To: design office
Subject: kick-off, six-wheeled remote-controlled snow plow

Caretakers of yards, car parks and footpaths clear snow by hand where a tractor won't fit. They want a small battery plow that one person steers by radio from a safe distance. We plan 200 a year.

What it has to do:
- Push 630 N on packed snow, at 4 km/h or more when running free.
- Clear at least 800 mm a pass, with the blade straight or angled. It must angle 20 degrees or more each way.
- Lift 15 kg of snow lying on the blade, and raise the edge at least 140 mm at any blade angle.
- Follow dips and humps of 30 mm in the paving without the operator's help.
- Plow for one hour at -10 °C, at a mean draw of 600 W from a 24 V supply.

Where it has to fit, blade straight:
- A 1.1 m gate, and a van space 1.75 m long and 0.85 m high.
- A 2.5 m path, in which it must turn round.
- Ruts that need 90 mm under the body.
- Ramps rated for 200 kg.

Safety and handling:
- It stops and holds when the radio signal or the power is lost. A stop button is within reach from behind.
- With flat batteries, one person can still push it away.
- It carries forward work lights and a warning beacon. Customers swap beacons, so the mount is a 24 mm DIN 14620 pole with a DIN ISO 4165 socket.
- People will grab the lights. They must stand a 100 N pull.

Its own wheels throw salty slush at it all day, and it stands wet overnight.

It will be built in our sheet-metal and welding shop. There will be no moulds or press tools made for this product, and all welding is by hand.

# The design

**How heavy it must be**

The push sets the weight before anything else. Packed snow gives a grip of about 0.4, so 630 N needs 630 / (0.4 × 9.81) = 161 kg on driven wheels. The ramps allow 200 kg. I plan on 160 kg for grip and 180 kg for loads on the structure. All six wheels must drive.

This also picks the batteries. Lithium would save weight that I need for grip, and it doesn't like being charged in the cold. Two sealed 12 V, 45 Ah lead batteries sit low on the floor, near the middle. At -10 °C I count on 30 Ah. The mean 600 W is 25 A, so they last 30 / 25 = 1.2 h.

**Turning round in 2.5 m**

A steered front axle with 800 mm between the end axles and 30 degrees of lock swings the blade's corner through a circle of about 4.7 m. Skid steering turns about the middle axle, and the corner of the edge then sweeps 2 × √(492² + 992²) = 2.2 m. I skid.

Skidding costs torque. On bare asphalt, at a grip of 0.8 and 180 kg, the four end wheels scrub sideways. Each side needs 0.8 × 1,766 × 2/3 × 0.4 / 0.79 = 477 N, or 80 N m at a wheel radius of 167.5 mm.

Six wheel motors would be one way to drive it. But on a ridge one middle wheel may carry half the machine, and it then needs about 53 N m alone, so each of the six would have to be nearly as strong as one motor for a whole side. One 500 W gearmotor a side, with chains between the axles, sends its torque to whichever wheel grips. It gives 32 N m at 135 rpm. Through 10 and 18 teeth that is 75 rpm, or 4.7 km/h, and about 55 N m after losses. Two sides push 2 × 55 / 0.1675 = 657 N. The drivers limit at 52 A, which is about 110 N m a side.

The axles stand 400 mm apart because 80 links of ANSI 40 chain on 17 teeth fit that exactly. At the peak a chain pulls 110 / 0.0346 = 3.2 kN, of 3.6 allowed. A round polyethylene rider presses down each link chain and takes up wear.

Each axle is 20 mm C45 in two bought pillow blocks. Bearing seats in the frame would mean boring a welded body 1.1 m long; bolted blocks align themselves. If the machine rocks on its middle wheels, each carries 883 N, 125 mm outside the bearing: 110 N m, or 141 MPa in the axle. Drive torque adds to that and the collar's shoulder is sharp, so fatigue there has to be worked out before release.

**A body of folded sheet**

At 200 a year with no press tools, the frame is laser-cut and folded. The tub is 2 mm S235, with end walls and bearing rails welded in. Bends have an inside radius of one thickness. Thin sheet gets weld nuts or clinch nuts. The floor lies at 103 mm.

The hood is 1.5 mm steel, 620 mm wide. It goes on with 1.5 mm of play a side, which slotted shims then fill at its ten screws, so a hand-welded tub needn't be exact. Channels under the deck carry the nuts of the light mast and the beacon.

**A blade that lifts, floats and angles**

The blade is 3 mm sheet with two folds, which a press brake makes without rolling. A bare steel edge would catch on paving joints, so a 10 mm rubber edge hangs 53 mm below a steel clamping strip. The 13 bolts tighten on 9 mm spacers, so each squeezes the rubber by the same 1 mm.

About the arm's hinge, snow asks 15 × 9.81 × 0.40 = 59 N m, the push at the edge 630 × 0.156 = 98, and blade and arm about 65: 222 N m together. An actuator lying flat under the hinge would have a lever of at most 70 mm above the ruts. It would need 3.2 kN and live in slush. I run it down through a window in the nose. With the arm level its lever is 93 mm, so 2,500 N gives 233 N m. Its screw locks itself.

A plain pin hole at the rod would fix the blade's height, and a hump would then lift the front wheels. The rod's pin therefore runs in a 25 mm slot. With the rod right out, the blade lies on the ground by its own weight, and the edge can go about 40 mm below the wheels' level and 60 above.

The arm is a fork of 30 × 30 × 3 tube in S355. The worst case is one blade end caught on a kerb on bare asphalt, where the motors' peak pushes with 2 × 110 / 0.1675 = 1,313 N, while the actuator pulls fully. Where the diagonal meets the cross tube this gives 418 N m sideways and 130 N m vertically, on 2,340 mm³: about 234 MPa. Beside the nose the cross tube takes 585 N m sideways and is nearer 300 MPa, of 355. Hitting the kerb at speed loads it harder; that sum is still open, and may call for a sprung blade. The blade turns 25 degrees each way on a king pin. A drop pin 62 mm behind that holds it in one of three positions, with 1,313 × 500 / 62 = 10.6 kN on it at worst.

**Air in, slush out**

A closed body would run about 17 K above the outside at the mean load, which the drivers would bear. Long pushes at the current limit make far more heat, so two 92 mm fans blow across them. The grilles end up 30 mm from the rear tyres. Behind each I put a folded aluminium box in which air must pass under a baffle and rise again, while water runs out through slots in the wall. If the slots freeze, water leaves by the grille, 17.5 mm below the fan's sill. But it then covers the baffle's lower edge and shuts off the air, so the box needs a drain that ice can't close. Finer mist will get through, so the control board needs a lacquer, not in the model yet.

**Wiring, building, servicing**

Current passes a 125 A fuse, an isolator, a contactor and a 60 A breaker for each driver, in 16 and 6 mm² wire. The stop button breaks the supply to the brakes, the drivers' enable inputs and the contactor's coil. Loss of radio drops brakes and contactor too. The brakes are spring-applied, and two levers at the rear release them for pushing. The lamps' leads rise inside the mast, the beacon's inside its pole, and the actuator's hangs in a loop to a sealed plug.

The chassis is welded and coated first. Axles go in with bearings and sprockets on, then chains, motors, seals and hubs. Splash boxes, batteries and the wired shelf follow, then the hood, wheels and plow. To lift the hood later, the actuator has to be unplugged and unpinned. That is the price of its lever.

**Check against the brief**

- Push: missed with the blade floating. The motors give 657 N, but a push at the edge also presses the blade down, and the ground then carries weight that the wheels need. Grip gives about 485 N at 160 kg and 555 at 180. With the blade carried by the actuator it gives 628 and 706, to be tested. Before release the blade must go on parallel links, level while it pushes, so that a push no longer presses it down, with ballast within the ramps' 200 kg if the grip still falls short. Strength, lift and edge height then have to be worked out anew. The model still has the hinged arm, without the parallel links, any ballast or the travel of 30 mm down at every blade angle.
- Speed: met, 4.7 km/h.
- Cleared width: met, 984 mm straight and 892 at full angle. Angled, the tyres on one side run about 50 mm into uncleared snow.
- Blade angle: met, 25 degrees.
- Lifting 15 kg: met over the whole travel. Snow, blade and arm ask about 130 N m at most, with the snow spread evenly, and the least the actuator gives is 211, with the arm lowest. Lifting under full push works only from level upwards, with 5 per cent in hand before friction, which a test must confirm. At 180 kg the wheels can push hard enough to use that up, so the operator eases off first.
- Edge height: met, 314 mm straight, 164 at the near end of an angled blade.
- Following the ground: met for dips with the blade straight, until the edge has worn about 10 mm. At full angle its near end reaches only about 15 mm below the wheels' level, so a 30 mm dip is missed there. On parallel links both ends drop alike, and the travel must reach 30 mm down at every blade angle, also with a worn edge. Riding up over humps is to be tested.
- One hour at -10 °C: 1.2 h by estimate, to be tested.
- Size: met, 1,560 long, 1,000 wide and 772 high. Turning takes 2.2 m.
- Clearance: met, 101 mm under the floor's grommets. A limp keeper chain hangs lower, under the arm, at about 30 mm; it must be held up, clear of ruts.
- Mass: planned at 160 kg. The pieces add up to nearer 180, still under 200. To be weighed.
- Stopping, holding and pushing by hand: provided for, to be tested. The stop button is in reach from behind, 400 mm up on the rear slope. The operator's radio transmitter is a 2.4 GHz handset with six channels and sticks that spring back to the middle, bought as a pair with the receiver; the parts list still lacks it.
- Beacon mount: met, a 24 mm DIN 14620 pole with a DIN ISO 4165 socket.
- 100 N on the lights: the beacon pole sees about 54 MPa at its thread, and its foot, pulled sideways, 62, of 235. The work lights' yokes and mast have yet to be calculated. The thin deck is to be tested.
- Slush and salt: to be tested, once the splash boxes have a drain that ice can't close and the control board its lacquer.

design.py (build123d, millimetres) builds the pieces and their assembly, and ends with product, the parts list, where each made piece names the folder of its shop programs. Its other words: bodies: what moves as one, the first standing still; joins: how the copies of a body hold; joints: a tree, each at 0 in the pose drawn; stops: copies that meet at the end of a range; loops: pins that close a linkage; couples: gears, screws, belts and cables; rolls: how it runs on the floor; cables: drawn only; order: each copy with the way it comes from, and how far; show: about six seconds of the product at work; along: threaded on before the wire is fixed; bends: pressed aside as the other moves; yearly: how many are made in a year; spec: the ratings, loads, sizes and flows of such a product; drives: what moves each axis; tools: tool points with their payload. Part 1 of 4:

FILE: design.py
"""Six-wheeled remote snow plow robot. x points to its left, y to its rear, z up."""

from math import acos, asin, atan2, cos, degrees, hypot, pi, radians, sin, tan

from build123d import *


# ---- Stock and holes
PLATE_T = 5                       # lugs, ribs and feet
SLOT_PLAY = 0.5                   # of laser-cut holes and notches that take another piece for welding
TUBE, TUBE_WALL, TUBE_R = 30, 2, 4
CLEAR = {3: 3.2, 4: 4.5, 5: 5.5, 6: 6.6, 8: 9, 10: 11}
CLINCH_HOLE = {4: 5.4, 5: 6.4, 6: 8.7}
WELD_HOLE = {8: 10.5, 10: 12.5}   # for the pilots of DIN 929 nuts
VENT_D = 5

# ---- Wheels
TYRE_D, TYRE_W = 335, 116
AXLE_Z = TYRE_D / 2
AXLE_PITCH = 400                  # 80 links of ANSI 40 chain on 17 teeth
AXLE_YS = (-AXLE_PITCH, 0, AXLE_PITCH)
WHEEL_X = 395
LUGS, LUG_DEPTH, LUG_W, LUG_ROOT = 14, 11, 13, 128
LUG_ROWS = ((-6, 0, 0), (14, 4.5, 0), (34, 9, 1.5), (48, 12.5, 6), (55, 14.5, 16))      # across the tread, angle, drop from the crown
RIM_D, RIM_W, RIM_T, RIM_SEAT = 181, 94, 2, 152.4      # 6 inch bead seat
RIM_PILOT, WHEEL_PCD, WHEEL_BOLTS = 70, 102, 8
VALVE_R, VALVE_OUT, VALVE_TURNS = 70, 17, (0, 90, 135)
HUB_FLANGE_D, HUB_FLANGE_T = 124, 8
HUB_D, HUB_L, HUB_NOSE, HUB_PLAY = 42, 51, 8, 0.4
HUB_X = WHEEL_X - RIM_T + HUB_NOSE - HUB_L
END_WASHER_D, END_WASHER_T = 30, 5

# ---- Hood
BODY_W, BODY_L = 620, 1100
BELLY_Z, KNEE_Z, DECK_Z, SLOPE = 103, 275, 440, 20
DECK_Y = BODY_L / 2 - (DECK_Z - KNEE_Z) * tan(radians(SLOPE))
HOOD_T, SKIRT, MITRE_GAP = 1.5, 30, 0.6
WINDOW_W, WINDOW_L, WINDOW_R = 100, 148, 15
SCREW_INSET, LOW_SCREW_Z, HIGH_SCREW_Z, SKIRT_HOLE = 17, 165, 363, 10
HIGH_SCREW_Y = DECK_Y + (DECK_Z - HIGH_SCREW_Z) * tan(radians(SLOPE)) - SCREW_INSET / cos(radians(SLOPE))
HOOD_SCREWS = [(0, DECK_Z - SCREW_INSET)] + [(e * y, z) for e in (-1, 1) for y, z in ((HIGH_SCREW_Y, HIGH_SCREW_Z), (BODY_L / 2 - SCREW_INSET, LOW_SCREW_Z))]
PANEL_W, PANEL_TOP = 340, 425     # opening for the switches, breakers and brake levers
GASKET_W, GASKET_T = 9, 4         # 6 mm foam tape, as squeezed
STIFFENER_T, STIFFENER_L, STIFFENER_W, STIFFENER_H, STIFFENER_HOLE, MAST_FROM_END = 2, 150, 125, 20, 26, 23      # under the mast and the beacon

# ---- Tub
TUB_T, BULKHEAD_T = 2, 3
HOOD_GAP, SHIM = 1.5, 24          # the hood goes on with this play a side; shims are then slid in at its screws
TUB_HALF = BODY_W / 2 - HOOD_T - HOOD_GAP
WALL_X = TUB_HALF - TUB_T
TUB_END = BODY_L / 2 - 5
TUB_TOP = DECK_Z - HOOD_T - GASKET_T
FLOOR_Z = BELLY_Z + TUB_T
LIP_W, LIP_END = 20, 470
DRAIN_D, DRAIN_Y, LIMBER = 16, 490, 8                              # the rails' cut corners let water run to the drains
FAN_Y, FAN_Z, FAN, FAN_T, FAN_HOLES = 405, 359, 92, 25, 82.5      # 92 mm fan pattern
GRILLE_RADII, GRILLE_SLOT, GRILLE_SPOKE, GRILLE_SPOKES = (12, 21, 30, 39), 5, 6, 3
FILTER_T = 1.5
STEP_Z, POCKET_Y = 271, -485                                       # the bulkhead's pocket
BRACE_Z, BRACE_W, BRACE_H = 376, 20, 40                            # the tube behind it, in the actuator's line and clear of the front bearings' bolts
TAIL_Y, TAIL_KNEE = 512, 360                                       # the rear wall, set back so that isolator, socket and brake levers are sheltered
GUSSET_FOOT, GUSSET_HEAD, GUSSET_TOE = 72, 52, 25
OUTLET_X, OUTLET_Z = -36, 305     # the actuator's socket
CROSS_YS, CROSS_Z, STUD_XS = (-250, 190, 485), 330, (150, 200)
STUB_X, STUB_L = 40, 28                                            # the shelf's rear studs stand on stubs, ahead of the rear wall's flange
ISOLATOR_AT, SOCKET_AT = (-48, 165), (55, 165)                     # x and z on the rear wall
SWITCH_Z, BREAKER_XS, BREAKER_NECK = 398, (80, -80, -130), 12      # on its slope, beside the stop button: left drive, right drive, controls
PANEL_HOLE = 22.3                 # IEC 60947-5-1

# ---- Splash boxes between grille and fan: air passes under a baffle and rises again, and water runs back out through the wall
SPLASH_T, SPLASH_W, SPLASH_DOWN, SPLASH_GAP = 1.5, 102, 100, 0.3      # outside; its floor lies that far below the fan's axis
FAN_SPACER_L, FAN_SPACER_FLATS = 25, 7
SPLASH_DEPTH = FILTER_T + FAN_SPACER_L
BAFFLE_DOWN, THROAT_D, SILL_DOWN = 75, 84, 24                         # the sill of the fan's throat is higher than the grille's lowest slot
WEEP_L, WEEP_H, WEEP_PITCH = 24, 6, 70                                # drain slots in the wall, behind the rear tyre
WEEP_Z = FAN_Z - SPLASH_DOWN - SPLASH_T + WEEP_H / 2
FAN_X = WALL_X - SPLASH_DEPTH - SPLASH_T

# ---- Axles and chains
BLOCK_H, BLOCK_L, BLOCK_W, BLOCK_FOOT, BLOCK_BOLTS, BLOCK_SLOT = 33.3, 127, 38, 14, 95, (19, 13)      # UCP204
RING_D, RING_SHORT, RING_LONG, RING_SCREW = 29.6, 12.7, 18.3, 14.6            # UC204
INNER_X, OUTER_X = 150, 270
RAIL_W, RAIL_T, RAIL_FRONT, RAIL_REAR = 50, 3, BULKHEAD_T - TUB_END, TAIL_Y - TUB_T
RAIL_TOP, OUTER_L = AXLE_Z - BLOCK_H, 960
AXLE_D, AXLE_PLAY, COLLAR_D = 20, 0.02, 28
AXLE_X = 130
AXLE_L = HUB_X + HUB_L - 1 - AXLE_X
COLLAR_FROM, COLLAR_TO = OUTER_X + RING_SHORT - AXLE_X, HUB_X - AXLE_X
AXLE_TAP, AXLE_DRILL = 20, 25
KEY, KEY_SEAT, KEY_TOP = 6, 3.5, 12.8                                         # DIN 6885 A
LONG_KEY, LONG_KEY_X, HUB_KEY, HUB_KEY_X = 63, 213.5, 36, 373
AXLE_HOLE, HOLDER_D, HOLDER_T, HOLDER_BORE, HOLDER_PCD, HOLDER_SCREWS = 45, 82, 12, 30, 68, 3
HOLDER_HOLE = 8.5                                                             # wide for M5: the holder is centred on the axle, then tightened
SEAL_D, SEAL_T, SEAL_GRIP = 40, 7, 0.3                                        # DIN 3760
O_RING_D, O_RING_CORD, O_RING_SEAT = 54, 2, 1.5
CHAIN_PITCH, ROLLER_D, CHAIN_W, CHAIN_H = 12.7, 7.92, 7.9, 12                 # ANSI 40: 3.6 kN allowable, and 3.2 at the peak torque
AXLE_TEETH, LINK_TEETH, MOTOR_TEETH = 18, 17, 10
AXLE_HUB_D, LINK_HUB_D, MOTOR_HUB_D = 56, 52, 28
NEAR_CHAIN_X, FAR_CHAIN_X, SPROCKET_HUB, SPROCKET_SCREW = 202, 228, 17, 11
RIDER_Y, RIDER_D, RIDER_W, RIDER_SLEEVE = 110, 40, 34, 20                     # a rider presses down each link chain's upper run, which is slack going forward
RIDER_TRAVEL, RIDER_PLATE_W = 52, 44                                          # that takes up 18 mm of chain, 1.8 per cent
GUARD_T, GUARD_X, GUARD_TOP, FRONT_COVER, REAR_COVER = 1, 248, 215, 60, 32
GUARD_Y, GUARD_L, GUARD_FOOT, GUARD_SCREWS = 235, 190, 34, 160

# ---- Gearmotors
MOTOR_BACK, MOTOR_UP = 137.5, 90          # 40 links of ANSI 40 chain
MOTOR_Y, MOTOR_Z, MOTOR_X = AXLE_PITCH - MOTOR_BACK, AXLE_Z + MOTOR_UP, 175
GEARBOX, GEARBOX_W, GEARBOX_BOLTS, SPIGOT_D = 100, 90, 80, 52
MOTOR_D, MOTOR_L, BRAKE_D, BRAKE_L, MOTOR_IN = 90, 150, 80, 35, 47
SHAFT_D, SHAFT_L, SHAFT_KEY = 16, 34, 5
MOUNT_L, MOUNT_FOOT, MOUNT_TOP, MOUNT_SLOTS, MOUNT_TRAVEL = 120, 48, 310, 80, 12
ACCESS_D = 32                             # in the floor, for a socket on the motor plates' bolts
TENSION_W, TENSION_H, TENSION_T, TENSION_Z, TENSION_Y = 30, 34, 8, 21, 160
SPINDLE_D, SPINDLE_IN, SPINDLE_L, SPINDLE_SQUARE, SPINDLE_HOLE = 12, 10, 29, 8, 22      # the brake's hand release, which passes through the rear wall
SPINDLE_END = SPINDLE_L + PLATE_T - 0.2
LEVER_L, LEVER_W, LEVER_TURN = 55, 20, 90

# ---- Push arm
HINGE_Y, ARM_Z, LEG_X = -595, 160, 190
ARM_WALL, ARM_R = 3, 6
ARM_FRONT_Y, ARM_CROSS_L, KNEE_ANGLE = -790, 130, 60
DIAGONAL_L = (LEG_X - ARM_CROSS_L / 2) / sin(radians(KNEE_ANGLE))
LEG_L = HINGE_Y - ARM_FRONT_Y - DIAGONAL_L * cos(radians(KNEE_ANGLE))
KING_Y = -885
NOSE_L = ARM_FRONT_Y - TUBE / 2 - KING_Y
SLEEVE_D, SLEEVE_L, COPE_START = 32, 44, 8
CHEEK_W, CHEEK_T, CHEEK_FROM, CHEEK_TO = 24, 8, 22, 91      # plates over and under the nose, from the king pin; they back the lock pin
BUSH_D, BUSH_L, BUSH_FLANGE_D, BUSH_FLANGE_T, BUSH_GRIP = 20, 16, 24, 2, 0.05
FORK_GAP = SLEEVE_L + 2 * BUSH_FLANGE_T + 1
PIN_D, PIN_PLAY, PIN_HOLE, END_PLAY = 16, 0.06, 16.4, 0.9
PIVOT_PIN = dict(d=PIN_D, grip=FORK_GAP + 2 * PLATE_T + END_PLAY, head_d=24, head_t=4, groove_d=12, clip_t=1.3)      # DIN 6799 12
BRACKET_W, BRACKET_H, BRACKET_BOLTS, EAR_R = 90, 110, (58, 78), 25

# ---- Actuator
TOP_PIN_Y, TOP_PIN_Z, ROD_PIN_Y = -506, 356, -741
PIN_TO_PIN = hypot(TOP_PIN_Y - ROD_PIN_Y, TOP_PIN_Z - ARM_Z)
CLOSED_L, STROKE = 217, 100
ROD_D, ROD_L, EYE_D, EYE_END, CLEVIS_GAP = 20, 172, 8, 9, 21
CASE_W, CASE_FROM, CASE_TO, CAN_D, CAN_UP, CAN_TO, BARREL_W, BARREL_TO = 38, 14, 42, 38, 37, 134, 32, 198
SEAM, CASE_SEAM, BARREL_CAP, CASE_SCREWS = 0.8, 30, 7, ((16, 19), (14.5, -13))
EYE_HOLE, EYE_R, TOP_EYE_R, ROD_LUG_H = 8.4, 14, 11, 60
FLOAT, FLOAT_ANGLE = 25, 45               # slot in the rod lugs: with the rod right out, the blade lies on the ground by its own weight
EYE_PIN = dict(d=EYE_D, grip=CLEVIS_GAP + 2 * PLATE_T + END_PLAY, head_d=14, head_t=4, groove_d=6, clip_t=0.7)      # DIN 6799 6

# ---- Blade
BLADE_W, BLADE_T, BLADE_R, BLADE_TOE_R = 1000, 3, 50, 6
BLADE_Y, BLADE_Z = -938.5, 122            # middle of the sheet at its lower fold
BLADE_MID, BLADE_UPPER, BLADE_LOWER, UPPER_ANGLE, LOWER_ANGLE = 108, 95, 93, 10, 20
EDGE_T, EDGE_H, STRIP_T, STRIP_H, EDGE_FROM = 10, 98, 8, 45, 28      # a new, unworn edge: on loaded tyres it lands with the king pin upright, so it lies flat when angled
SPACER_D, SPACER_L = 14, 9                # the bolts tighten on steel and squeeze the rubber by a tenth
EDGE_W, EDGE_PITCH, EDGE_END_X = 984, 90, 477
EDGE_XS = [-EDGE_END_X, *(k * EDGE_PITCH for k in range(-5, 6)), EDGE_END_X]
RIB_XS, RIB_FINGER, RIB_SHORT = (140, 418), 4, 6
SPINE_ZS, SPINE_END = (127, 236), 464
SPINE_FROM = RIB_XS[0] - PLATE_T / 2
SECTOR_R, SWIVEL = 84, 25
LOCK_R, LOCK_D, LOCK_HOLE, LOCK_L, LOCK_HEAD_D, LOCK_HEAD_H = 62, 11.9, 12.5, 72, 22, 12
CLIP_DOWN, CLIP_HOLE, CLIP_WIRE, CLIP_OUT = 63, 3, 2.5, 40      # the lock pin's spring cotter
POST_R, POST_D = 70, 14
POST_ANGLE = SWIVEL + degrees(asin((TUBE + POST_D) / 2 / POST_R))

# ---- Mast and beacon
MAST_Y, MAST, MAST_H, MAST_HOLE, MAST_HOLE_DOWN, DECK_HOLE = -445, 40, 175, 16, 22, 20
FOOT_L, FOOT_W, FOOT_BOLTS = 125, 50, (96, 28)
BAR_L, BAR_H, BAR_WALL, BAR_R = 300, 25, 1.5, 3
BAR_ACCESS = 20                           # under each lamp, for a socket on its nut
BAR_TOP = DECK_Z + PLATE_T + MAST_H + BAR_H
LAMP_X, LAMP_W, LAMP_H, LAMP_R, LAMP_UP = 117, 144, 97, 40, 57
LAMP_FRONT, LAMP_BACK, LAMP_FINS, LENS_W, LENS_H, LENS_R, LENS_T = -19, 22, 11, 118, 75, 29, 4
YOKE_T, YOKE_GAP, YOKE_L, YOKE_Z, YOKE_R = 2, 30, 36, 21, 8
LEAD_D, LEAD_X, COAX_D, COAX_OFF = 4.5, 2.6, 2.5, 4      # the lamps' two leads and the aerial's, in the mast
TAB_W, TAB_L, TAB_T, AERIAL_OUT, AERIAL_STUD = 20, 23, 3, 13, 12      # the aerial stands behind the bar, before the lamps' leads
BEACON_Y, BEACON_FOOT_W = 390, 42
POLE_D, POLE_STEM, POLE_PILOT, POLE_BORE, POLE_STEP, POLE_H = 24, 22, 20, 15, 61, 150      # DIN 14620 spigot
POLE_PITCH, POLE_THREAD, POLE_NUT, POLE_NUT_H = 1.5, 22, 32, 18                            # DIN 934 M22 x 1.5
INSERT_D, INSERT_L, INSERT_GRIP, CONTACT_D, CONTACT_L = 18, 32, 0.06, 12, 20               # DIN ISO 4165 socket in the pole's top, and the beacon's plug
SOCKET_Z, SOCKET_D, CLAMP_UP, CLAMP_X, CLAMP_W = 87, 32, 11, -18, 40
BEACON_D, BOWL_Z, BEACON_H = 132, 213, 326

# ---- Batteries and electrics
BATTERY_L, BATTERY_W, BATTERY_H, BATTERY_Y, POLES = 224, 121, 175, 61.5, (88, 35)      # 6-EVF-45 case
TRAY_T, TRAY_L, TRAY_H, TRAY_PLAY, STRAP_W, STRAP_FOOT, STUDS = 1.5, 310, 25, 1.5, 50, 30, (28, 282)
PAD_W, PAD_L = 45, 230
BATTERY_Z = FLOOR_Z + TRAY_T
POLE_Z = BATTERY_Z + BATTERY_H + 3
SHELF_W, SHELF_T = 490, 3
SHELF_Z = CROSS_Z + TUBE / 2
SHELF_TOP = SHELF_Z + SHELF_T
SHELF_FROM, SHELF_TO = CROSS_YS[1] - TUBE / 2, CROSS_YS[2] + TUBE / 2
FOOT_T = 3                        # mounting feet of the bought units
DRIVER_X, DRIVER_Y, DRIVER_W, DRIVER_L, DRIVER_HOLES = 205, 410, 80, 110, (64, 98)
DRIVER_PLUG_Y, DRIVER_PLUG_OUT, DRIVER_PLUG_Z = 27, 12, 18      # one plug for the battery and one for the motor, keyed differently
CONTACTOR_Y, CONTACTOR_HOLES, CONTACTOR_STUD, BUS_Y, BUS_HOLES = 400, 66, 13, 335, 40
DIODE_X, DIODE_HOLES, DIODE_STUD = 85, 42, 7
RECEIVER_X, PLUG_AT, PLUG_EAR = -70, (60, 232), 15
MOTOR_WAY, MAIN_WAY = (128, 437, 40), (-62, CONTACTOR_Y - CONTACTOR_STUD, 22)      # x, y and hole for a grommet
BOARD_AT, BOARD_L, BOARD_W, BOARD_T, BOARD_HOLES, STANDOFF = (-140, 262), 150, 100, 1.6, (140, 90), 10
BOARD_Z = SHELF_Z + STANDOFF
BOARD_SCREWS = [(i * BOARD_HOLES[0] / 2, j * BOARD_HOLES[1] / 2) for i in (-1, 0, 1) for j in (-1, 1)]
SIDE_PORTS = dict(beacon=-30, stop=-15, coil=2, supply=24)      # sockets along the board's edges
FRONT_PORTS = dict(actuator=-35, lamps=20, radio=45)
REAR_PORTS = dict(right_fan=-57, drivers=-38, right_brake=-16, left_brake=18, left_fan=38)
BOARD_PEGS = [(BOARD_L / 2 - 7.7, SIDE_PORTS["supply"]), (FRONT_PORTS["lamps"], 5.6 - BOARD_W / 2)]      # of the Mini-Fit and Micro-Fit sockets
COVER_L, COVER_W, COVER_H, COVER_T, COVER_R, COVER_HOLES, COVER_NOTCH = 170, 120, 36, 2, 6, (184, 100), (11, 21)

X, Y, Z = Vector(1, 0, 0), Vector(0, 1, 0), Vector(0, 0, 1)
ON_FLOOR = (Align.CENTER, Align.CENTER, Align.MIN)
HANGING = (Align.CENTER, Align.CENTER, Align.MAX)
SIDES = (1, -1)
STATIONS = [(s, y) for s in SIDES for y in AXLE_YS]


# ---- Helpers
def polar(r, angle):
    return r * cos(radians(angle)), r * sin(radians(angle))


def corners(a, b, at=(0, 0)):
    """The four corners of an a by b hole pattern."""
    return [(at[0] + i * a / 2, at[1] + j * b / 2) for i in SIDES for j in SIDES]


def facing(at, z, x=None):
    return Plane(origin=at, z_dir=z, x_dir=x).location


def outboard(side, x, y, z=AXLE_Z):
    """A place whose z points out of that side of the robot, and whose x points up."""
    return facing((side * x, y, z), side * X, Z)


def bent(points, t, r=None):
    """Section of folded sheet along its middle line; the inside radius is one thickness."""
    with BuildSketch() as section:
        with BuildLine():
            FilletPolyline(*points, radius=(r or t) + t / 2)
        trace(line_width=t)
    return section.sketch


def box_section(w=TUBE, h=TUBE, wall=TUBE_WALL, r=TUBE_R):
    with BuildSketch() as section:
        RectangleRounded(w, h, r)
        RectangleRounded(w - 2 * wall, h - 2 * wall, r - wall, mode=Mode.SUBTRACT)
    return section.sketch


def arm_section():
    return box_section(wall=ARM_WALL, r=ARM_R)


def mitred(start, end, first=0, last=0):
    """Plan of a tube from start to end, its cuts turned by first and last."""
    a, b = TUBE * tan(radians(first)), TUBE * tan(radians(last))
    with BuildSketch() as plan:
        Polygon((start - a, -TUBE), (end - b, -TUBE), (end + b, TUBE), (start + a, TUBE), align=None)
    return plan.sketch


def turned(*points):
    """Half section of a round piece, as radius and height."""
    with BuildSketch(Plane.XZ) as half:
        Polygon(*points, align=None)
    return half.sketch


def hexagon(flats):
    with BuildSketch() as outline:
        RegularPolygon(flats / 2, 6, major_radius=False)
    return outline.sketch


def hood_line():
    half = [(BODY_L / 2, BELLY_Z), (BODY_L / 2, KNEE_Z), (DECK_Y, DECK_Z)]
    return [Vector(0, -y, z) for y, z in half] + [Vector(0, y, z) for y, z in half[::-1]]


def holder_screws():
    """Up and sideways from the axle."""
    return [polar(HOLDER_PCD / 2, k * 360 / HOLDER_SCREWS) for k in range(HOLDER_SCREWS)]


def block_bolts():
    return [y + e * BLOCK_BOLTS / 2 for y in AXLE_YS for e in SIDES]


def guard_screws():
    return [i * GUARD_Y + j * GUARD_SCREWS / 2 for i in SIDES for j in SIDES]


def plate_bolts():
    return corners(2 * INNER_X, MOUNT_SLOTS, (0, MOTOR_Y))


def hood_ways():
    """At each of a side's hood screws, the way from the hood's fold to the free edge of its skirt."""
    return [-Z, *(way for e in (-1, 1) for way in (Vector(0, *polar(-1, 90 - e * (90 - SLOPE))), -e * Y))]


def tail_slope():
    """The outside of the rear wall's slope, at the stop button."""
    out = Vector(0, *polar(1, SLOPE))
    middle = Vector(0, TAIL_Y - TUB_T / 2 - (SWITCH_Z - TAIL_KNEE) * tan(radians(SLOPE)), SWITCH_Z)
    return Plane(origin=middle + out * TUB_T / 2, x_dir=X, z_dir=out)


def bracket_bolts():
    return [p for s in SIDES for p in corners(*BRACKET_BOLTS, (s * LEG_X, ARM_Z))]


def mast_bolts():
    return corners(*FOOT_BOLTS, (0, MAST_Y))


def beacon_bolts():
    return [(s * FOOT_BOLTS[0] / 2, BEACON_Y) for s in SIDES]


def shelf_studs():
    return [(s * x, y) for x, y in ((STUD_XS[0], CROSS_YS[1]), (STUB_X, CROSS_YS[2] - (TUBE + STUB_L) / 2)) for s in SIDES]


def weld_studs():
    return [*((-x, CROSS_YS[0]) for x in STUD_XS), *shelf_studs()]


def unit_screws():
    """The M4 screws of the drivers, diode, contactor, bus post and beacon plug, then the board cover's four."""
    return [*(p for s in SIDES for p in corners(*DRIVER_HOLES, (s * DRIVER_X, DRIVER_Y))),
            *((DIODE_X + s * DIODE_HOLES / 2, CONTACTOR_Y) for s in SIDES),
            *((s * CONTACTOR_HOLES / 2, CONTACTOR_Y) for s in SIDES),
            *((0, BUS_Y + s * BUS_HOLES / 2) for s in SIDES),
            (PLUG_AT[0], PLUG_AT[1] - PLUG_EAR), *corners(*COVER_HOLES, BOARD_AT)]


def lip_plane():
    """The middle of the blade's lower flange: x across, y up the flange, z forward."""
    return Plane(origin=(0, 0, 0), x_dir=X, z_dir=(0, *polar(1, 180 - LOWER_ANGLE)))


def pitch_radius(teeth):
    return CHAIN_PITCH / 2 / sin(pi / teeth)


def rider_z():
    """A rider's axis over a new chain."""
    return AXLE_Z + pitch_radius(LINK_TEETH) + (CHAIN_H + RIDER_D) / 2


# ---- Chassis
def make_tub():
    x, low, high = TUB_HALF - TUB_T / 2, BELLY_Z + TUB_T / 2, TUB_TOP - TUB_T / 2
    lip, shoulder = TUB_HALF - LIP_W, TUB_TOP - 2 * TUB_T
    side = [(TUB_END, BELLY_Z), (TUB_END, KNEE_Z), (TUB_END - (shoulder - KNEE_Z) * tan(radians(SLOPE)), shoulder), (LIP_END, shoulder), (LIP_END, TUB_TOP)]
    with BuildSketch() as grille:
        for r in GRILLE_RADII:
            with BuildSketch(mode=Mode.ADD):
                Circle(r + GRILLE_SLOT / 2)
                Circle(r - GRILLE_SLOT / 2, mode=Mode.SUBTRACT)
        with PolarLocations(FAN / 4, GRILLE_SPOKES, start_angle=90):
            Rectangle(FAN / 2, GRILLE_SPOKE, mode=Mode.SUBTRACT)
    with BuildPart() as tub:
        extrude(Plane.XZ * bent([(-lip, high), (-x, high), (-x, low), (x, low), (x, high), (lip, high)], TUB_T), amount=TUB_END, both=True)
        with BuildSketch(Plane.YZ):
            Polygon(*side, *[(-y, z) for y, z in side[::-1]], align=None)
        extrude(amount=BODY_W, both=True, mode=Mode.INTERSECT)
        with BuildSketch(Plane.YZ):
            with Locations(*[(y, AXLE_Z) for y in AXLE_YS]):
                Circle(AXLE_HOLE / 2)
            with Locations(*[(y + across, AXLE_Z + up) for y in AXLE_YS for up, across in holder_screws()]):
                Circle(CLINCH_HOLE[5] / 2)
            with Locations(*HOOD_SCREWS):
                Circle(WELD_HOLE[8] / 2)
            with Locations((FAN_Y, FAN_Z)):
                add(grille.sketch)
                with GridLocations(FAN_HOLES, FAN_HOLES, 2, 2):
                    Circle(CLEAR[4] / 2)
            with Locations((FAN_Y, WEEP_Z)), GridLocations(WEEP_PITCH, 1, 2, 1):
                SlotOverall(WEEP_L, WEEP_H)
        extrude(amount=BODY_W, both=True, mode=Mode.SUBTRACT)
        with BuildSketch(Plane.XY.offset(BELLY_Z)):
            with Locations((0, -DRAIN_Y), (0, DRAIN_Y)):
                Circle(DRAIN_D / 2)
            with Locations(*plate_bolts()):
                Circle(ACCESS_D / 2)
            with Locations(*corners(*STUDS)):
                Circle(6 / 2)      # for M6 clinch studs
        extrude(amount=TUB_T, mode=Mode.SUBTRACT)
    return tub.part


def make_bulkhead():
    front, back = -TUB_END + BULKHEAD_T / 2, POCKET_Y + BULKHEAD_T / 2
    step, top = STEP_Z - BULKHEAD_T / 2, TUB_TOP - BULKHEAD_T / 2
    with BuildPart() as bulkhead:
        extrude(Plane.YZ * bent([(front, FLOOR_Z), (front, step), (back, step), (back, top), (-LIP_END, top)], BULKHEAD_T), amount=WALL_X, both=True)
        chamfer(bulkhead.edges().filter_by(Axis.Y).group_by(Axis.Z)[0], TUB_T)
        with BuildSketch(Plane.XZ):
            with Locations(*bracket_bolts()):
                Circle(WELD_HOLE[10] / 2)
            with Locations((OUTLET_X, OUTLET_Z)):
                Circle(PANEL_HOLE / 2)
        extrude(amount=BODY_L, mode=Mode.SUBTRACT)
    return bulkhead.part


def make_rear_wall():
    back, top = TAIL_Y - TUB_T / 2, TUB_TOP - TUB_T / 2
    line = [(back, FLOOR_Z), (back, TAIL_KNEE), (back - (top - TAIL_KNEE) * tan(radians(SLOPE)), top), (LIP_END, top)]
    with BuildPart() as wall:
        extrude(Plane.YZ * bent(line, TUB_T), amount=WALL_X, both=True)
        chamfer(wall.edges().filter_by(Axis.Y).group_by(Axis.Z)[0], TUB_T)
        with BuildSketch(Plane.XZ):
            with Locations(ISOLATOR_AT, SOCKET_AT):
                Circle(PANEL_HOLE / 2)
            with Locations(*[(s * (MOTOR_X - MOTOR_IN), MOTOR_Z) for s in SIDES]):
                Circle(SPINDLE_HOLE / 2)
        extrude(amount=-BODY_L, mode=Mode.SUBTRACT)
        with BuildSketch(tail_slope()):
            Circle(PANEL_HOLE / 2)
            with Locations(*[(x, 0) for x in BREAKER_XS]):
                Circle((BREAKER_NECK + 0.3) / 2)
        extrude(amount=-TUB_T, mode=Mode.SUBTRACT)
    return wall.part


def make_inner_rail():
    x, foot = (RAIL_W - RAIL_T) / 2, FLOOR_Z - RAIL_TOP
    with BuildPart() as channel:
        extrude(Plane.XZ.offset(-RAIL_FRONT) * bent([(-x, foot), (-x, -RAIL_T / 2), (x, -RAIL_T / 2), (x, foot)], RAIL_T), amount=RAIL_REAR - RAIL_FRONT, dir=Y)
        chamfer(channel.edges().filter_by(Axis.X).group_by(Axis.Z)[0], LIMBER)
        with Locations(*[(0, y) for y in block_bolts()]):
            Hole(WELD_HOLE[10] / 2)
        with BuildSketch():
            with Locations(*[(0, MOTOR_Y + e * MOUNT_SLOTS / 2) for e in SIDES]):
                SlotCenterToCenter(MOUNT_TRAVEL, CLEAR[8], rotation=90)
        extrude(amount=-RAIL_T, mode=Mode.SUBTRACT)
    return channel.part


def make_outer_rail():
    """An angle that closes the tub's corner to a box: its leg is welded to the floor and its top to the wall, both from the open side."""
    x = (RAIL_T - RAIL_W) / 2
    with BuildPart() as angle:
        extrude(Plane.XZ * bent([(x, FLOOR_Z - RAIL_TOP), (x, -RAIL_T / 2), (WALL_X - OUTER_X, -RAIL_T / 2)], RAIL_T), amount=OUTER_L / 2, both=True)
        with Locations(*[(0, y) for y in block_bolts()]):
            Hole(WELD_HOLE[10] / 2)
        with Locations(*[(0, y) for y in guard_screws()]):
            Hole(CLINCH_HOLE[5] / 2)
    return angle.part


def vented_tube(w, h):
    with BuildPart() as tube:
        extrude(Plane.YZ * box_section(w, h), amount=WALL_X, both=True)
        with Locations(facing((0, 0, -h / 2), -Z)):
            Hole(VENT_D / 2, 2 * TUBE_WALL)
    return tube.part


def make_cross_tube():
    return vented_tube(TUBE, TUBE)


def make_brace_tube():
    return vented_tube(BRACE_W, BRACE_H)


def make_shelf_stub():
    with BuildPart() as stub:
        extrude(Plane.YZ * box_section(), amount=STUB_L, dir=X)
    return stub.part


def make_rider_plate():
    top = rider_z() - FLOOR_Z
    with BuildPart() as plate:
        with BuildSketch() as outline:
            Rectangle(RIDER_PLATE_W, round(top + RIDER_D / 2), align=(Align.CENTER, Align.MIN))
            fillet(outline.vertices().group_by(Axis.Y)[-1], 10)
            with Locations((0, round(top - RIDER_TRAVEL / 2))):
                SlotCenterToCenter(RIDER_TRAVEL, CLEAR[10], rotation=90, mode=Mode.SUBTRACT)
        extrude(amount=PLATE_T / 2, both=True)
    return plate.part


def make_gusset():
    height = STEP_Z - BULKHEAD_T - FLOOR_Z
    with BuildPart() as gusset:
        with BuildSketch() as outline:
            Polygon((0, 0), (GUSSET_FOOT, 0), (GUSSET_FOOT, GUSSET_TOE), (GUSSET_HEAD, height), (0, height), align=None)
            chamfer(outline.vertices().group_by(Axis.X)[0], 8)
        extrude(amount=PLATE_T / 2, both=True)
    return gusset.part


def make_actuator_lug():
    root, low, high = POCKET_Y - TOP_PIN_Y, STEP_Z + 10 - TOP_PIN_Z, TUB_TOP - 16 - TOP_PIN_Z
    with BuildPart() as lug:
        with BuildSketch():
            Polygon((root, low), (root, high), (root - 6, high), (root - 10, 2 * TOP_EYE_R), (0, TOP_EYE_R), (0, -TOP_EYE_R), (root - 12, -2 * TOP_EYE_R),
                    (root - 8, low), align=None)
            Circle(TOP_EYE_R)
            Circle(EYE_HOLE / 2, mode=Mode.SUBTRACT)
        extrude(amount=PLATE_T / 2, both=True)
    return lug.part


def make_tension_lug():
    with BuildPart() as lug:
        with BuildSketch() as outline:
            Rectangle(TENSION_W, TENSION_H, align=(Align.CENTER, Align.MIN))
            fillet(outline.vertices().group_by(Axis.Y)[-1], 8)
            with Locations((0, TENSION_Z)):
                Circle(CLEAR[8] / 2, mode=Mode.SUBTRACT)
        extrude(amount=TENSION_T)
    return lug.part


def make_hood():
    line = hood_line()
    ways = [(b - a).normalized() for a, b in zip(line, line[1:])]
    inward = [Vector(0, w.Z, -w.Y) for w in ways]
    mitres = [inward[0], *((a + b) / (1 + a.dot(b)) for a, b in zip(inward, inward[1:])), inward[-1]]
    folds = [p + m * 2 * HOOD_T for p, m in zip(line, mitres)]
    x, middle = BODY_W / 2 - HOOD_T / 2, [p + m * HOOD_T / 2 for p, m in zip(line, mitres)]
    skirted = bent([(-x, SKIRT - 2 * HOOD_T), (-x, -1.5 * HOOD_T), (x, -1.5 * HOOD_T), (x, SKIRT - 2 * HOOD_T)], HOOD_T)
    nose = Plane(origin=(line[1] + line[2]) / 2, x_dir=X, z_dir=inward[1])
    tail, rise = Plane(origin=line[4], x_dir=X, z_dir=inward[3]), (PANEL_TOP - KNEE_Z) / cos(radians(SLOPE))
    with BuildPart() as hood:
        extrude(Plane.YZ * bent([(p.Y, p.Z) for p in middle], HOOD_T), amount=BODY_W / 2 - 3 * HOOD_T, both=True)
        for k, way in enumerate(ways):
            start, end = folds[k] + way * MITRE_GAP * (k > 0), folds[k + 1] - way * MITRE_GAP * (k < len(ways) - 1)
            extrude(Plane(origin=start, x_dir=X, z_dir=way) * skirted, amount=(end - start).length, dir=way)
        with BuildSketch(Plane.YZ):
            for p, m in zip(folds[1:-1], mitres[1:-1]):
                with Locations(Location((p.Y, p.Z), degrees(atan2(m.Z, m.Y)))):
                    Rectangle(2 * SKIRT, MITRE_GAP, align=(Align.MIN, Align.CENTER))
            with Locations(*HOOD_SCREWS):
                Circle(SKIRT_HOLE / 2)
        extrude(amount=BODY_W, both=True, mode=Mode.SUBTRACT)
        with BuildSketch(nose):
            RectangleRounded(WINDOW_W, WINDOW_L, WINDOW_R)
        extrude(amount=HOOD_T, mode=Mode.SUBTRACT)
        with BuildSketch(Plane.XZ):
            with Locations(*[(s * LEG_X, BELLY_Z) for s in SIDES]):
                RectangleRounded(BRACKET_W + 4, 2 * (ARM_Z + BRACKET_H / 2 + 2 - BELLY_Z), 6)
        extrude(amount=BODY_L, mode=Mode.SUBTRACT)
        with BuildSketch(Plane.XZ):
            with Locations((0, BELLY_Z)):
                Rectangle(PANEL_W, 2 * (KNEE_Z + SKIRT - BELLY_Z))
        extrude(amount=-BODY_L, mode=Mode.SUBTRACT)
        with BuildSketch(tail):
            RectangleRounded(PANEL_W, 2 * rise, WINDOW_R)
        extrude(amount=HOOD_T, mode=Mode.SUBTRACT)
        with BuildSketch(Plane.XY.offset(DECK_Z)):
            with Locations(*mast_bolts(), *beacon_bolts()):
                Circle(CLEAR[6] / 2)
            with Locations((0, MAST_Y)):
                Circle(MAST_HOLE / 2)
            with Locations((0, BEACON_Y)):
                Circle(DECK_HOLE / 2)
        extrude(amount=-HOOD_T, mode=Mode.SUBTRACT)
    return hood.part


def stiffener(start, bolts):
    """A channel under the deck that carries the nuts of a foot, whose middle is start from the channel's front end."""
    x, top = (STIFFENER_W - STIFFENER_T) / 2, -STIFFENER_T / 2
    with BuildPart() as channel:
        extrude(Plane.XZ.offset(start) * bent([(-x, -STIFFENER_H), (-x, top), (x, top), (x, -STIFFENER_H)], STIFFENER_T), amount=STIFFENER_L, dir=Y)
        fillet(channel.edges().filter_by(Axis.X).group_by(Axis.Z)[0], 6)
        Hole(STIFFENER_HOLE / 2)
        with Locations(*bolts):
            Hole(CLINCH_HOLE[6] / 2)
    return channel.part


def make_mast_stiffener():
    return stiffener(MAST_FROM_END, [(x, y - MAST_Y) for x, y in mast_bolts()])


def make_beacon_stiffener():
    return stiffener(STIFFENER_L / 2, [(x, y - BEACON_Y) for x, y in beacon_bolts()])


def make_foam(length, width=GASKET_W):
    with BuildPart() as tape:
        Box(width, length, GASKET_T, align=ON_FLOOR)
    return tape.part


def make_shim():
    with BuildPart() as shim:
        with BuildSketch():
            RectangleRounded(SHIM, SHIM, 3)
            with Locations((-SHIM / 2, 0)):
                SlotCenterToCenter(SHIM, CLEAR[8], mode=Mode.SUBTRACT)
        extrude(amount=HOOD_GAP)
    return shim.part


# ---- Axles and wheels
def make_axle():
    r, collar = (AXLE_D - AXLE_PLAY) / 2, COLLAR_D / 2
    with BuildPart() as axle:
        revolve(turned((0, 0), (r - 1, 0), (r, 1), (r, COLLAR_FROM), (collar, COLLAR_FROM), (collar, COLLAR_TO - 2), (collar - 1, COLLAR_TO),
                       (r, COLLAR_TO), (r, AXLE_L - 1), (r - 1, AXLE_L), (0, AXLE_L)))
        with Locations((0, 0, AXLE_L)):
            Hole(8 / 2, AXLE_TAP)      # tapped M8
            Hole(6.8 / 2, AXLE_DRILL)
        with BuildSketch(Plane.YZ.offset(AXLE_D / 2 - KEY_SEAT)):
            for length, x in ((LONG_KEY, LONG_KEY_X), (HUB_KEY, HUB_KEY_X)):
                with Locations((0, x - AXLE_X)):
                    SlotOverall(length, KEY, rotation=90)
        extrude(amount=KEY, mode=Mode.SUBTRACT)
    return axle.part


def make_key(length):
    with BuildPart() as key:
        with BuildSketch(Plane.YZ.offset(AXLE_D / 2 - KEY_SEAT)):
            SlotOverall(length, KEY, rotation=90)
        extrude(amount=KEY)
    return key.part


def make_hub_boss():
    r, neck, nose, back = AXLE_D / 2, HUB_D / 2, (RIM_PILOT - HUB_PLAY) / 2, HUB_L - HUB_NOSE
    with BuildPart() as boss:
        revolve(turned((r + 0.5, 0), (neck - 1, 0), (neck, 1), (neck, back), (nose, back), (nose, HUB_L - 1), (nose - 1, HUB_L), (r, HUB_L), (r, 0.5)))
        Box(KEY_TOP, KEY, HUB_L, align=(Align.MIN, Align.CENTER, Align.MIN), mode=Mode.SUBTRACT)
    return boss.part


def make_hub_flange():
    with BuildPart() as flange:
        with BuildSketch():
            Circle(HUB_FLANGE_D / 2)
            Circle((HUB_D + SLOT_PLAY) / 2, mode=Mode.SUBTRACT)
            with PolarLocations(WHEEL_PCD / 2, WHEEL_BOLTS):
                Circle(8 / 2, mode=Mode.SUBTRACT)      # tapped M8
        extrude(amount=HUB_FLANGE_T)
    return flange.part


def make_seal_holder():
    r, seat, bore, floor = HOLDER_D / 2, SEAL_D / 2, HOLDER_BORE / 2, HOLDER_T - SEAL_T
    with BuildPart() as holder:
        revolve(turned((bore, 0), (r, 0), (r, HOLDER_T - 1), (r - 1, HOLDER_T), (seat + 0.5, HOLDER_T), (seat, HOLDER_T - 1), (seat, floor), (bore, floor)))
        Cylinder(O_RING_D / 2, O_RING_SEAT, align=ON_FLOOR, mode=Mode.SUBTRACT)
        with Locations(*holder_screws()):
            Hole(HOLDER_HOLE / 2)
    return holder.part


def make_o_ring():
    with BuildPart() as ring:
        Torus((O_RING_D - O_RING_CORD) / 2, O_RING_CORD / 2)
    return ring.part


def make_shaft_seal():
    r, lip = (SEAL_D + SEAL_GRIP) / 2, COLLAR_D / 2
    with BuildPart() as seal:
        revolve(turned((r - 1.5, 0), (r, 0), (r, SEAL_T), (lip + 0.8, SEAL_T), (lip, 3), (lip, 2), (lip + 1.5, 1), (lip + 2, SEAL_T - 2), (r - 1.5, SEAL_T - 2)))
    return seal.part


def make_pillow_block():
    with BuildPart() as block:
        with Locations((-BLOCK_H, 0)):
            Box(BLOCK_FOOT, BLOCK_L, BLOCK_W, align=(Align.MIN, Align.CENTER, Align.CENTER))
        fillet(block.edges().filter_by(Axis.X), 10)
        with BuildSketch():
            Circle(BLOCK_H - 1.5)
            with Locations((-BLOCK_H / 2, 0)):
                Rectangle(BLOCK_H, 2 * BLOCK_H)
        extrude(amount=11, both=True)
        revolve(turned((0, -20), (RING_D / 2 + 0.1, -20), (RING_D / 2 + 0.1, -4.1), (16.6, -4.1), (16.6, 4.1), (RING_D / 2 + 0.1, 4.1), (RING_D / 2 + 0.1, 20),
                       (0, 20)), mode=Mode.SUBTRACT)
        with BuildSketch(Plane.YZ):
            with GridLocations(BLOCK_BOLTS, 1, 2, 1):
                SlotOverall(*BLOCK_SLOT)
        extrude(amount=-BLOCK_H, mode=Mode.SUBTRACT)
    return block.part


def make_bearing_ring():
    r, bore = RING_D / 2, AXLE_D / 2
    with BuildPart() as ring:
        revolve(turned((bore, -RING_SHORT), (r, -RING_SHORT), (r, -4), (16.5, -4), (16.5, 4), (r, 4), (r, RING_LONG), (bore, RING_LONG)))
        with Locations(facing((r, 0, RING_SCREW), X)):
            Hole(6 / 2, r)
    return ring.part


def make_sprocket(teeth, hub_d, bore, key):
    pitch, roller, width = CHAIN_PITCH, ROLLER_D, CHAIN_W
    seat = roller / 2 + 0.15
    with BuildPart() as sprocket:
        with BuildSketch():
            Circle(pitch * (0.6 + 1 / tan(pi / teeth)) / 2)
            with PolarLocations(pitch_radius(teeth), teeth):
                Circle(seat, mode=Mode.SUBTRACT)
                x, y = polar(seat, 120)
                Polygon((x, -y), (x + roller, -y - roller * tan(pi / 6)), (x + roller, y + roller * tan(pi / 6)), (x, y), align=None, mode=Mode.SUBTRACT)
        extrude(amount=0.45 * width, both=True)
        Cylinder(hub_d / 2, SPROCKET_HUB, align=ON_FLOOR)
        Hole(bore / 2)
        Box(bore / 2 + key / 2 - 0.2, key, 3 * SPROCKET_HUB, align=(Align.MIN, Align.CENTER, Align.CENTER), mode=Mode.SUBTRACT)
        with Locations(facing((0, hub_d / 2, SPROCKET_SCREW), Y)):
            Hole(6 / 2, hub_d / 2)
    return sprocket.part


def make_chain(near_teeth, far_teeth, up, forward):
    """A roller chain from a sprocket at the origin to one at up (x) and forward (y)."""
    pitch, roller, width, height = CHAIN_PITCH, ROLLER_D, CHAIN_W, CHAIN_H
    wheels = [(Vector(0, 0), pitch_radius(near_teeth), near_teeth), (Vector(up, forward), pitch_radius(far_teeth), far_teeth)]
    way, lean = degrees(atan2(forward, up)), degrees(acos((wheels[0][1] - wheels[1][1]) / hypot(up, forward)))
    wraps = [(way + lean, way + 360 - lean), (way - lean, way + lean)]
    seated = [[c + Vector(*polar(r, k * 360 / n)) for k in range(-n, 2 * n) if a - 0.01 <= k * 360 / n <= b + 0.01] for (c, r, n), (a, b) in zip(wheels, wraps)]
    rollers = seated[0] + seated[1]
    for a, b in ((seated[0][-1], seated[1][0]), (seated[1][-1], seated[0][0])):
        links = round((b - a).length / pitch)
        rollers += [a + (b - a) * k / links for k in range(1, links)]
    with BuildSketch() as band:
        for e, mode in ((1, Mode.ADD), (-1, Mode.SUBTRACT)):
            with BuildLine():
                arcs = [CenterArc(c, r + e * height / 2, a, b - a) for (c, r, _), (a, b) in zip(wheels, wraps)]
                Line(arcs[0] @ 1, arcs[1] @ 0)
                Line(arcs[1] @ 1, arcs[0] @ 0)
            make_face(mode=mode)
    with BuildPart() as loop:
        with BuildSketch():
            with Locations(*rollers):
                Circle(roller / 2)
        extrude(amount=width / 2, both=True)
        for e in SIDES:
            extrude(Plane.XY.offset(e * width / 2) * band.sketch, amount=pitch / 4, dir=e * Z)
    return loop.part


def make_rim():
    seat, half = RIM_SEAT / 2 - RIM_T / 2, RIM_W / 2
    dish = [(RIM_PILOT / 2, RIM_T / 2), (68, RIM_T / 2), (71, 26), (seat, 32), (seat, half - 4), (RIM_D / 2 - 4, half - 4), (RIM_D / 2 - 0.5, half - 0.5)]
    with BuildPart() as rim:
        revolve(Plane.XZ * bent(dish, RIM_T))
        mirror(about=Plane.XY)
        with PolarLocations(WHEEL_PCD / 2, WHEEL_BOLTS):
            Hole(CLEAR[8] / 2)
        with Locations(valve_seat()):
            Cylinder(8 / 2, 8, mode=Mode.SUBTRACT)
    return rim.part


def valve_seat():
    return Rot(0, 0, 180 / WHEEL_BOLTS) * facing((VALVE_R, 0, VALVE_OUT), (-1, 0, 0.12))


def make_valve():
    with BuildPart() as valve:
        revolve(turned((0, -1.5), (4, -1.5), (4, 8), (3, 12), (4, 12), (4, 20), (3, 21), (0, 21)))
    return valve.part


def make_tyre():
    r, w, seat, flange = TYRE_D / 2, TYRE_W / 2, RIM_SEAT / 2, RIM_W / 2 - 4 - RIM_T / 2
    base, heel, bead = r - LUG_DEPTH, RIM_D / 2 - 3, flange - 8
    with BuildSketch(Plane.XZ) as carcass:
        with BuildLine():
            Polyline((seat, 0), (seat, flange - 3), (seat + 3, flange), (heel, flange), (heel + 4, flange + 2), (heel + 6, flange + 6))
            ThreePointArc((heel + 6, flange + 6), (108, w - 2), (122, w - 1))
            Polyline((122, w - 1), (123, w), (125, w), (126, w - 1.5))      # kerb rib
            ThreePointArc((126, w - 1.5), (143, w - 8), (153, w - 23))
            mirror(about=Plane.XZ)
            ThreePointArc((153, w - 23), (base, 0), (153, 23 - w))
        make_face()
    air = [(seat - 1, bead), (heel, bead), (104, w - 10), (122, w - 9), (144, w - 24), (base - 7, 10)]
    with BuildPart() as lug:
        for x, turn, drop in LUG_ROWS:
            with BuildSketch(Plane.XY.offset(x)):
                with Locations(Rot(0, 0, turn)):
                    Polygon((LUG_ROOT, -LUG_W / 2 - 3), (r - drop, -LUG_W / 2), (r - drop, LUG_W / 2), (LUG_ROOT, LUG_W / 2 + 3), align=None)
        loft(ruled=True)
    with BuildPart() as tyre:
        revolve(carcass.sketch)
        with PolarLocations(0, LUGS):
            add(lug.part)
        with PolarLocations(0, LUGS, start_angle=180 / LUGS):
            add(lug.part.mirror(Plane.XY))
        revolve(turned(*air, *[(x, -y) for x, y in air[::-1]]), mode=Mode.SUBTRACT)
    return tyre.part

# ---- Drives
def make_motor_plate():
    shaft = MOTOR_Z - RAIL_TOP
    with BuildPart() as plate:
        extrude(Plane.XZ * bent([(-MOUNT_FOOT, PLATE_T / 2), (PLATE_T / 2, PLATE_T / 2), (PLATE_T / 2, MOUNT_TOP - RAIL_TOP)], PLATE_T), amount=MOUNT_L / 2,
                both=True)
        fillet(plate.edges().filter_by(Axis.X).group_by(Axis.Z)[-1], 10)
        with BuildSketch(Plane.YZ):
            with Locations((0, shaft)):
                Circle((SPIGOT_D + 0.4) / 2)
                with GridLocations(GEARBOX_BOLTS, GEARBOX_BOLTS, 2, 2):
                    Circle(CLEAR[8] / 2)
        extrude(amount=PLATE_T, mode=Mode.SUBTRACT)
        with BuildSketch():
            with Locations(*[(INNER_X - MOTOR_X, e * MOUNT_SLOTS / 2) for e in SIDES]):
                Circle(WELD_HOLE[8] / 2)
        extrude(amount=PLATE_T, mode=Mode.SUBTRACT)
    return plate.part


def make_gearmotor(side):
    """Its shaft is on z; the motor lies to the rear, with the brake on its tail and the terminal box on top."""
    barrel = Plane(origin=(0, -side * GEARBOX / 2, -MOTOR_IN), x_dir=X, z_dir=-side * Y)
    with BuildPart() as motor:
        Box(GEARBOX, GEARBOX, GEARBOX_W, align=HANGING)
        fillet(motor.edges().filter_by(Axis.Z), 6)
        Cylinder(SPIGOT_D / 2, 4, align=ON_FLOOR)
        with Locations(barrel):
            Cylinder(MOTOR_D / 2 - 6, 10, align=ON_FLOOR)
            with Locations((0, 0, 8)):
                Cylinder(MOTOR_D / 2, MOTOR_L - 8, align=ON_FLOOR)
            Cylinder(BRAKE_D / 2, MOTOR_L + BRAKE_L, align=ON_FLOOR)
            with Locations((MOTOR_D / 2, 0, MOTOR_WAY[1] - MOTOR_Y - GEARBOX / 2)):
                Box(20, 32, 44)
            with Locations((0, 0, MOTOR_L + BRAKE_L)):
                Hole((SPINDLE_D + 0.1) / 2, SPINDLE_IN + 0.1)
        Hole((SHAFT_D + 0.1) / 2, 40)
        with Locations(*corners(GEARBOX_BOLTS, GEARBOX_BOLTS)):
            Hole(8 / 2, 20)
    return motor.part


def make_motor_shaft():
    with BuildPart() as shaft:
        with Locations((0, 0, -39.9)):
            Cylinder(SHAFT_D / 2, SHAFT_L + 39.9, align=ON_FLOOR)
        with BuildSketch(Plane.YZ):
            with Locations((0, SHAFT_L - 14)):
                SlotOverall(22, SHAFT_KEY, rotation=90)
        extrude(amount=SHAFT_D / 2 + 2)
    return shaft.part


def make_release_spindle():
    """It leaves the brake's tail; a quarter turn lifts the brake by a cam, and a detent keeps it there."""
    with BuildPart() as spindle:
        with Locations((0, 0, -SPINDLE_IN)):
            Cylinder(SPINDLE_D / 2, SPINDLE_IN + SPINDLE_L, align=ON_FLOOR)
        Box(SPINDLE_SQUARE, SPINDLE_SQUARE, SPINDLE_END, align=ON_FLOOR)
        chamfer(spindle.edges().group_by(Axis.Z)[-1], 0.5)
        with Locations((0, 0, SPINDLE_END)):
            Hole(5 / 2, 12)
    return spindle.part


def make_release_lever():
    with BuildPart() as lever:
        with BuildSketch():
            SlotCenterPoint((LEVER_L / 2, 0), (0, 0), LEVER_W)
            Rectangle(SPINDLE_SQUARE + 0.3, SPINDLE_SQUARE + 0.3, mode=Mode.SUBTRACT)
        extrude(amount=PLATE_T)
    return lever.part


def make_chain_rider():
    with BuildPart() as rider:
        Cylinder(RIDER_D / 2, RIDER_W - 1)
        chamfer(rider.edges().filter_by(GeomType.CIRCLE), 1)
        Hole(RIDER_SLEEVE / 2)
    return rider.part


def make_rider_sleeve():
    with BuildPart() as sleeve:
        Cylinder(RIDER_SLEEVE / 2, RIDER_W)
        Hole(10.5 / 2)
    return sleeve.part


def guard(cover):
    top, foot = GUARD_TOP - RAIL_TOP - GUARD_T / 2, GUARD_T / 2
    with BuildPart() as sheet:
        extrude(Plane.XZ * bent([(-cover, top), (0, top), (0, foot), (GUARD_FOOT, foot)], GUARD_T), amount=GUARD_L / 2, both=True)
        with Locations(*[(OUTER_X - GUARD_X, e * GUARD_SCREWS / 2) for e in SIDES]):
            Hole(CLEAR[5] / 2)
    return sheet.part


def make_front_guard():
    return guard(FRONT_COVER)


def make_rear_guard():
    return guard(REAR_COVER)


# ---- Push arm
def make_bracket_plate():
    with BuildPart() as plate:
        with BuildSketch():
            RectangleRounded(BRACKET_W, BRACKET_H, 6)
            with Locations(*corners(*BRACKET_BOLTS)):
                Circle(CLEAR[10] / 2, mode=Mode.SUBTRACT)
        extrude(amount=PLATE_T)
    return plate.part


def make_bracket_ear():
    with BuildPart() as ear:
        with BuildSketch():
            Circle(EAR_R)
            Rectangle(-TUB_END - PLATE_T - HINGE_Y, 2 * EAR_R, align=(Align.MIN, Align.CENTER))
            Circle(PIN_HOLE / 2, mode=Mode.SUBTRACT)
        extrude(amount=PLATE_T / 2, both=True)
    return ear.part


def make_arm_leg():
    with BuildPart() as leg:
        extrude(Plane.YZ * arm_section(), amount=LEG_L + TUBE, dir=X)
        extrude(mitred(COPE_START, LEG_L, last=KNEE_ANGLE / 2), amount=TUBE, both=True, mode=Mode.INTERSECT)
        Cylinder(SLEEVE_D / 2, 2 * TUBE, rotation=(90, 0, 0), mode=Mode.SUBTRACT)
    return leg.part


def make_arm_diagonal():
    with BuildPart() as diagonal:
        extrude(Plane.YZ * arm_section(), amount=DIAGONAL_L + TUBE, both=True)
        extrude(mitred(0, DIAGONAL_L, -KNEE_ANGLE / 2, (90 - KNEE_ANGLE) / 2), amount=TUBE, both=True, mode=Mode.INTERSECT)
    return diagonal.part


def make_arm_cross():
    mitre = (90 - KNEE_ANGLE) / 2
    with BuildPart() as cross:
        extrude(Plane.YZ * arm_section(), amount=ARM_CROSS_L, both=True)
        extrude(mitred(-ARM_CROSS_L / 2, ARM_CROSS_L / 2, -mitre, mitre), amount=TUBE, both=True, mode=Mode.INTERSECT)
        with Locations(facing((0, 0, -TUBE / 2), -Z)):
            Hole(VENT_D / 2, 2 * ARM_WALL)
    return cross.part


def make_arm_nose():
    with BuildPart() as nose:
        extrude(Plane.YZ.offset(COPE_START) * arm_section(), amount=NOSE_L - COPE_START, dir=X)
        Hole(SLEEVE_D / 2)
        with Locations((LOCK_R, 0)):
            Hole(LOCK_HOLE / 2)
    return nose.part


def make_nose_cheek():
    with BuildPart() as cheek:
        with BuildSketch():
            with Locations((CHEEK_FROM, 0)):
                RectangleRounded(CHEEK_TO - CHEEK_FROM, CHEEK_W, 4, align=(Align.MIN, Align.CENTER))
            with Locations((LOCK_R, 0)):
                Circle(LOCK_HOLE / 2, mode=Mode.SUBTRACT)
        extrude(amount=CHEEK_T)
    return cheek.part


def make_pivot_sleeve():
    r, bore, half = SLEEVE_D / 2, BUSH_D / 2, SLEEVE_L / 2
    with BuildPart() as sleeve:
        revolve(turned((bore + 0.5, -half), (r - 0.5, -half), (r, 0.5 - half), (r, half - 0.5), (r - 0.5, half), (bore + 0.5, half), (bore, half - 0.5),
                       (bore, 0.5 - half)))
    return sleeve.part


def make_bush():
    r, bore, flange = (BUSH_D + BUSH_GRIP) / 2, PIN_D / 2, BUSH_FLANGE_D / 2
    with BuildPart() as bush:
        revolve(turned((bore, BUSH_FLANGE_T), (bore, BUSH_FLANGE_T - BUSH_L), (r, BUSH_FLANGE_T - BUSH_L), (r, 0), (flange, 0), (flange, BUSH_FLANGE_T)))
    return bush.part


def make_rod_lug():
    face, nose, jaw = ARM_FRONT_Y + TUBE / 2 - ROD_PIN_Y, ARM_FRONT_Y - ROD_PIN_Y, (TUBE + SLOT_PLAY) / 2
    half = [(-24, ROD_LUG_H / 2), (nose + 8, ROD_LUG_H / 2), (nose, TUBE / 2 + 6), (nose, jaw), (face, jaw)]
    with BuildPart() as lug:
        with BuildSketch():
            Polygon((0, 0), (0, EYE_R), (-16, EYE_R), *half, *[(x, -y) for x, y in half[::-1]], align=None)
            SlotCenterPoint(polar(-FLOAT / 2, FLOAT_ANGLE), (0, 0), 2 * EYE_R)
            SlotCenterPoint(polar(-FLOAT / 2, FLOAT_ANGLE), (0, 0), EYE_HOLE, mode=Mode.SUBTRACT)
        extrude(amount=PLATE_T / 2, both=True)
    return lug.part


def pin_profile(d, grip, head_d, head_t, groove_d, clip_t):
    """A headed pin with a groove for an E-clip, from its tip up; the head bears at 0."""
    r, head, groove, past = (d - PIN_PLAY) / 2, head_d / 2, groove_d / 2, -grip - clip_t - 0.05
    tip = past - 3
    return [(r - 0.8, tip), (r, tip + 0.8), (r, past), (groove, past), (groove, -grip), (r, -grip), (r, 0), (head, 0), (head, head_t)]


def headed_pin(profile):
    with BuildPart() as pin:
        revolve(turned((0, profile[0][1]), *profile, (0, profile[-1][1])))
    return pin.part


def make_pivot_pin():
    return headed_pin(pin_profile(**PIVOT_PIN))


def make_eye_pin():
    return headed_pin(pin_profile(**EYE_PIN))


def lock_profile():
    r, head = LOCK_D / 2, LOCK_HEAD_D / 2
    return [(r - 1.5, -LOCK_L), (r, 3 - LOCK_L), (r, 0), (head, 0), (head, 3), (head - 3, 3), (head - 3, LOCK_HEAD_H - 3), (head, LOCK_HEAD_H - 3),
            (head, LOCK_HEAD_H)]


def make_lock_pin():
    with BuildPart() as pin:
        add(headed_pin(lock_profile()))
        with Locations(facing((0, 0, -CLIP_DOWN), Y)):
            Hole(CLIP_HOLE / 2)
    return pin.part
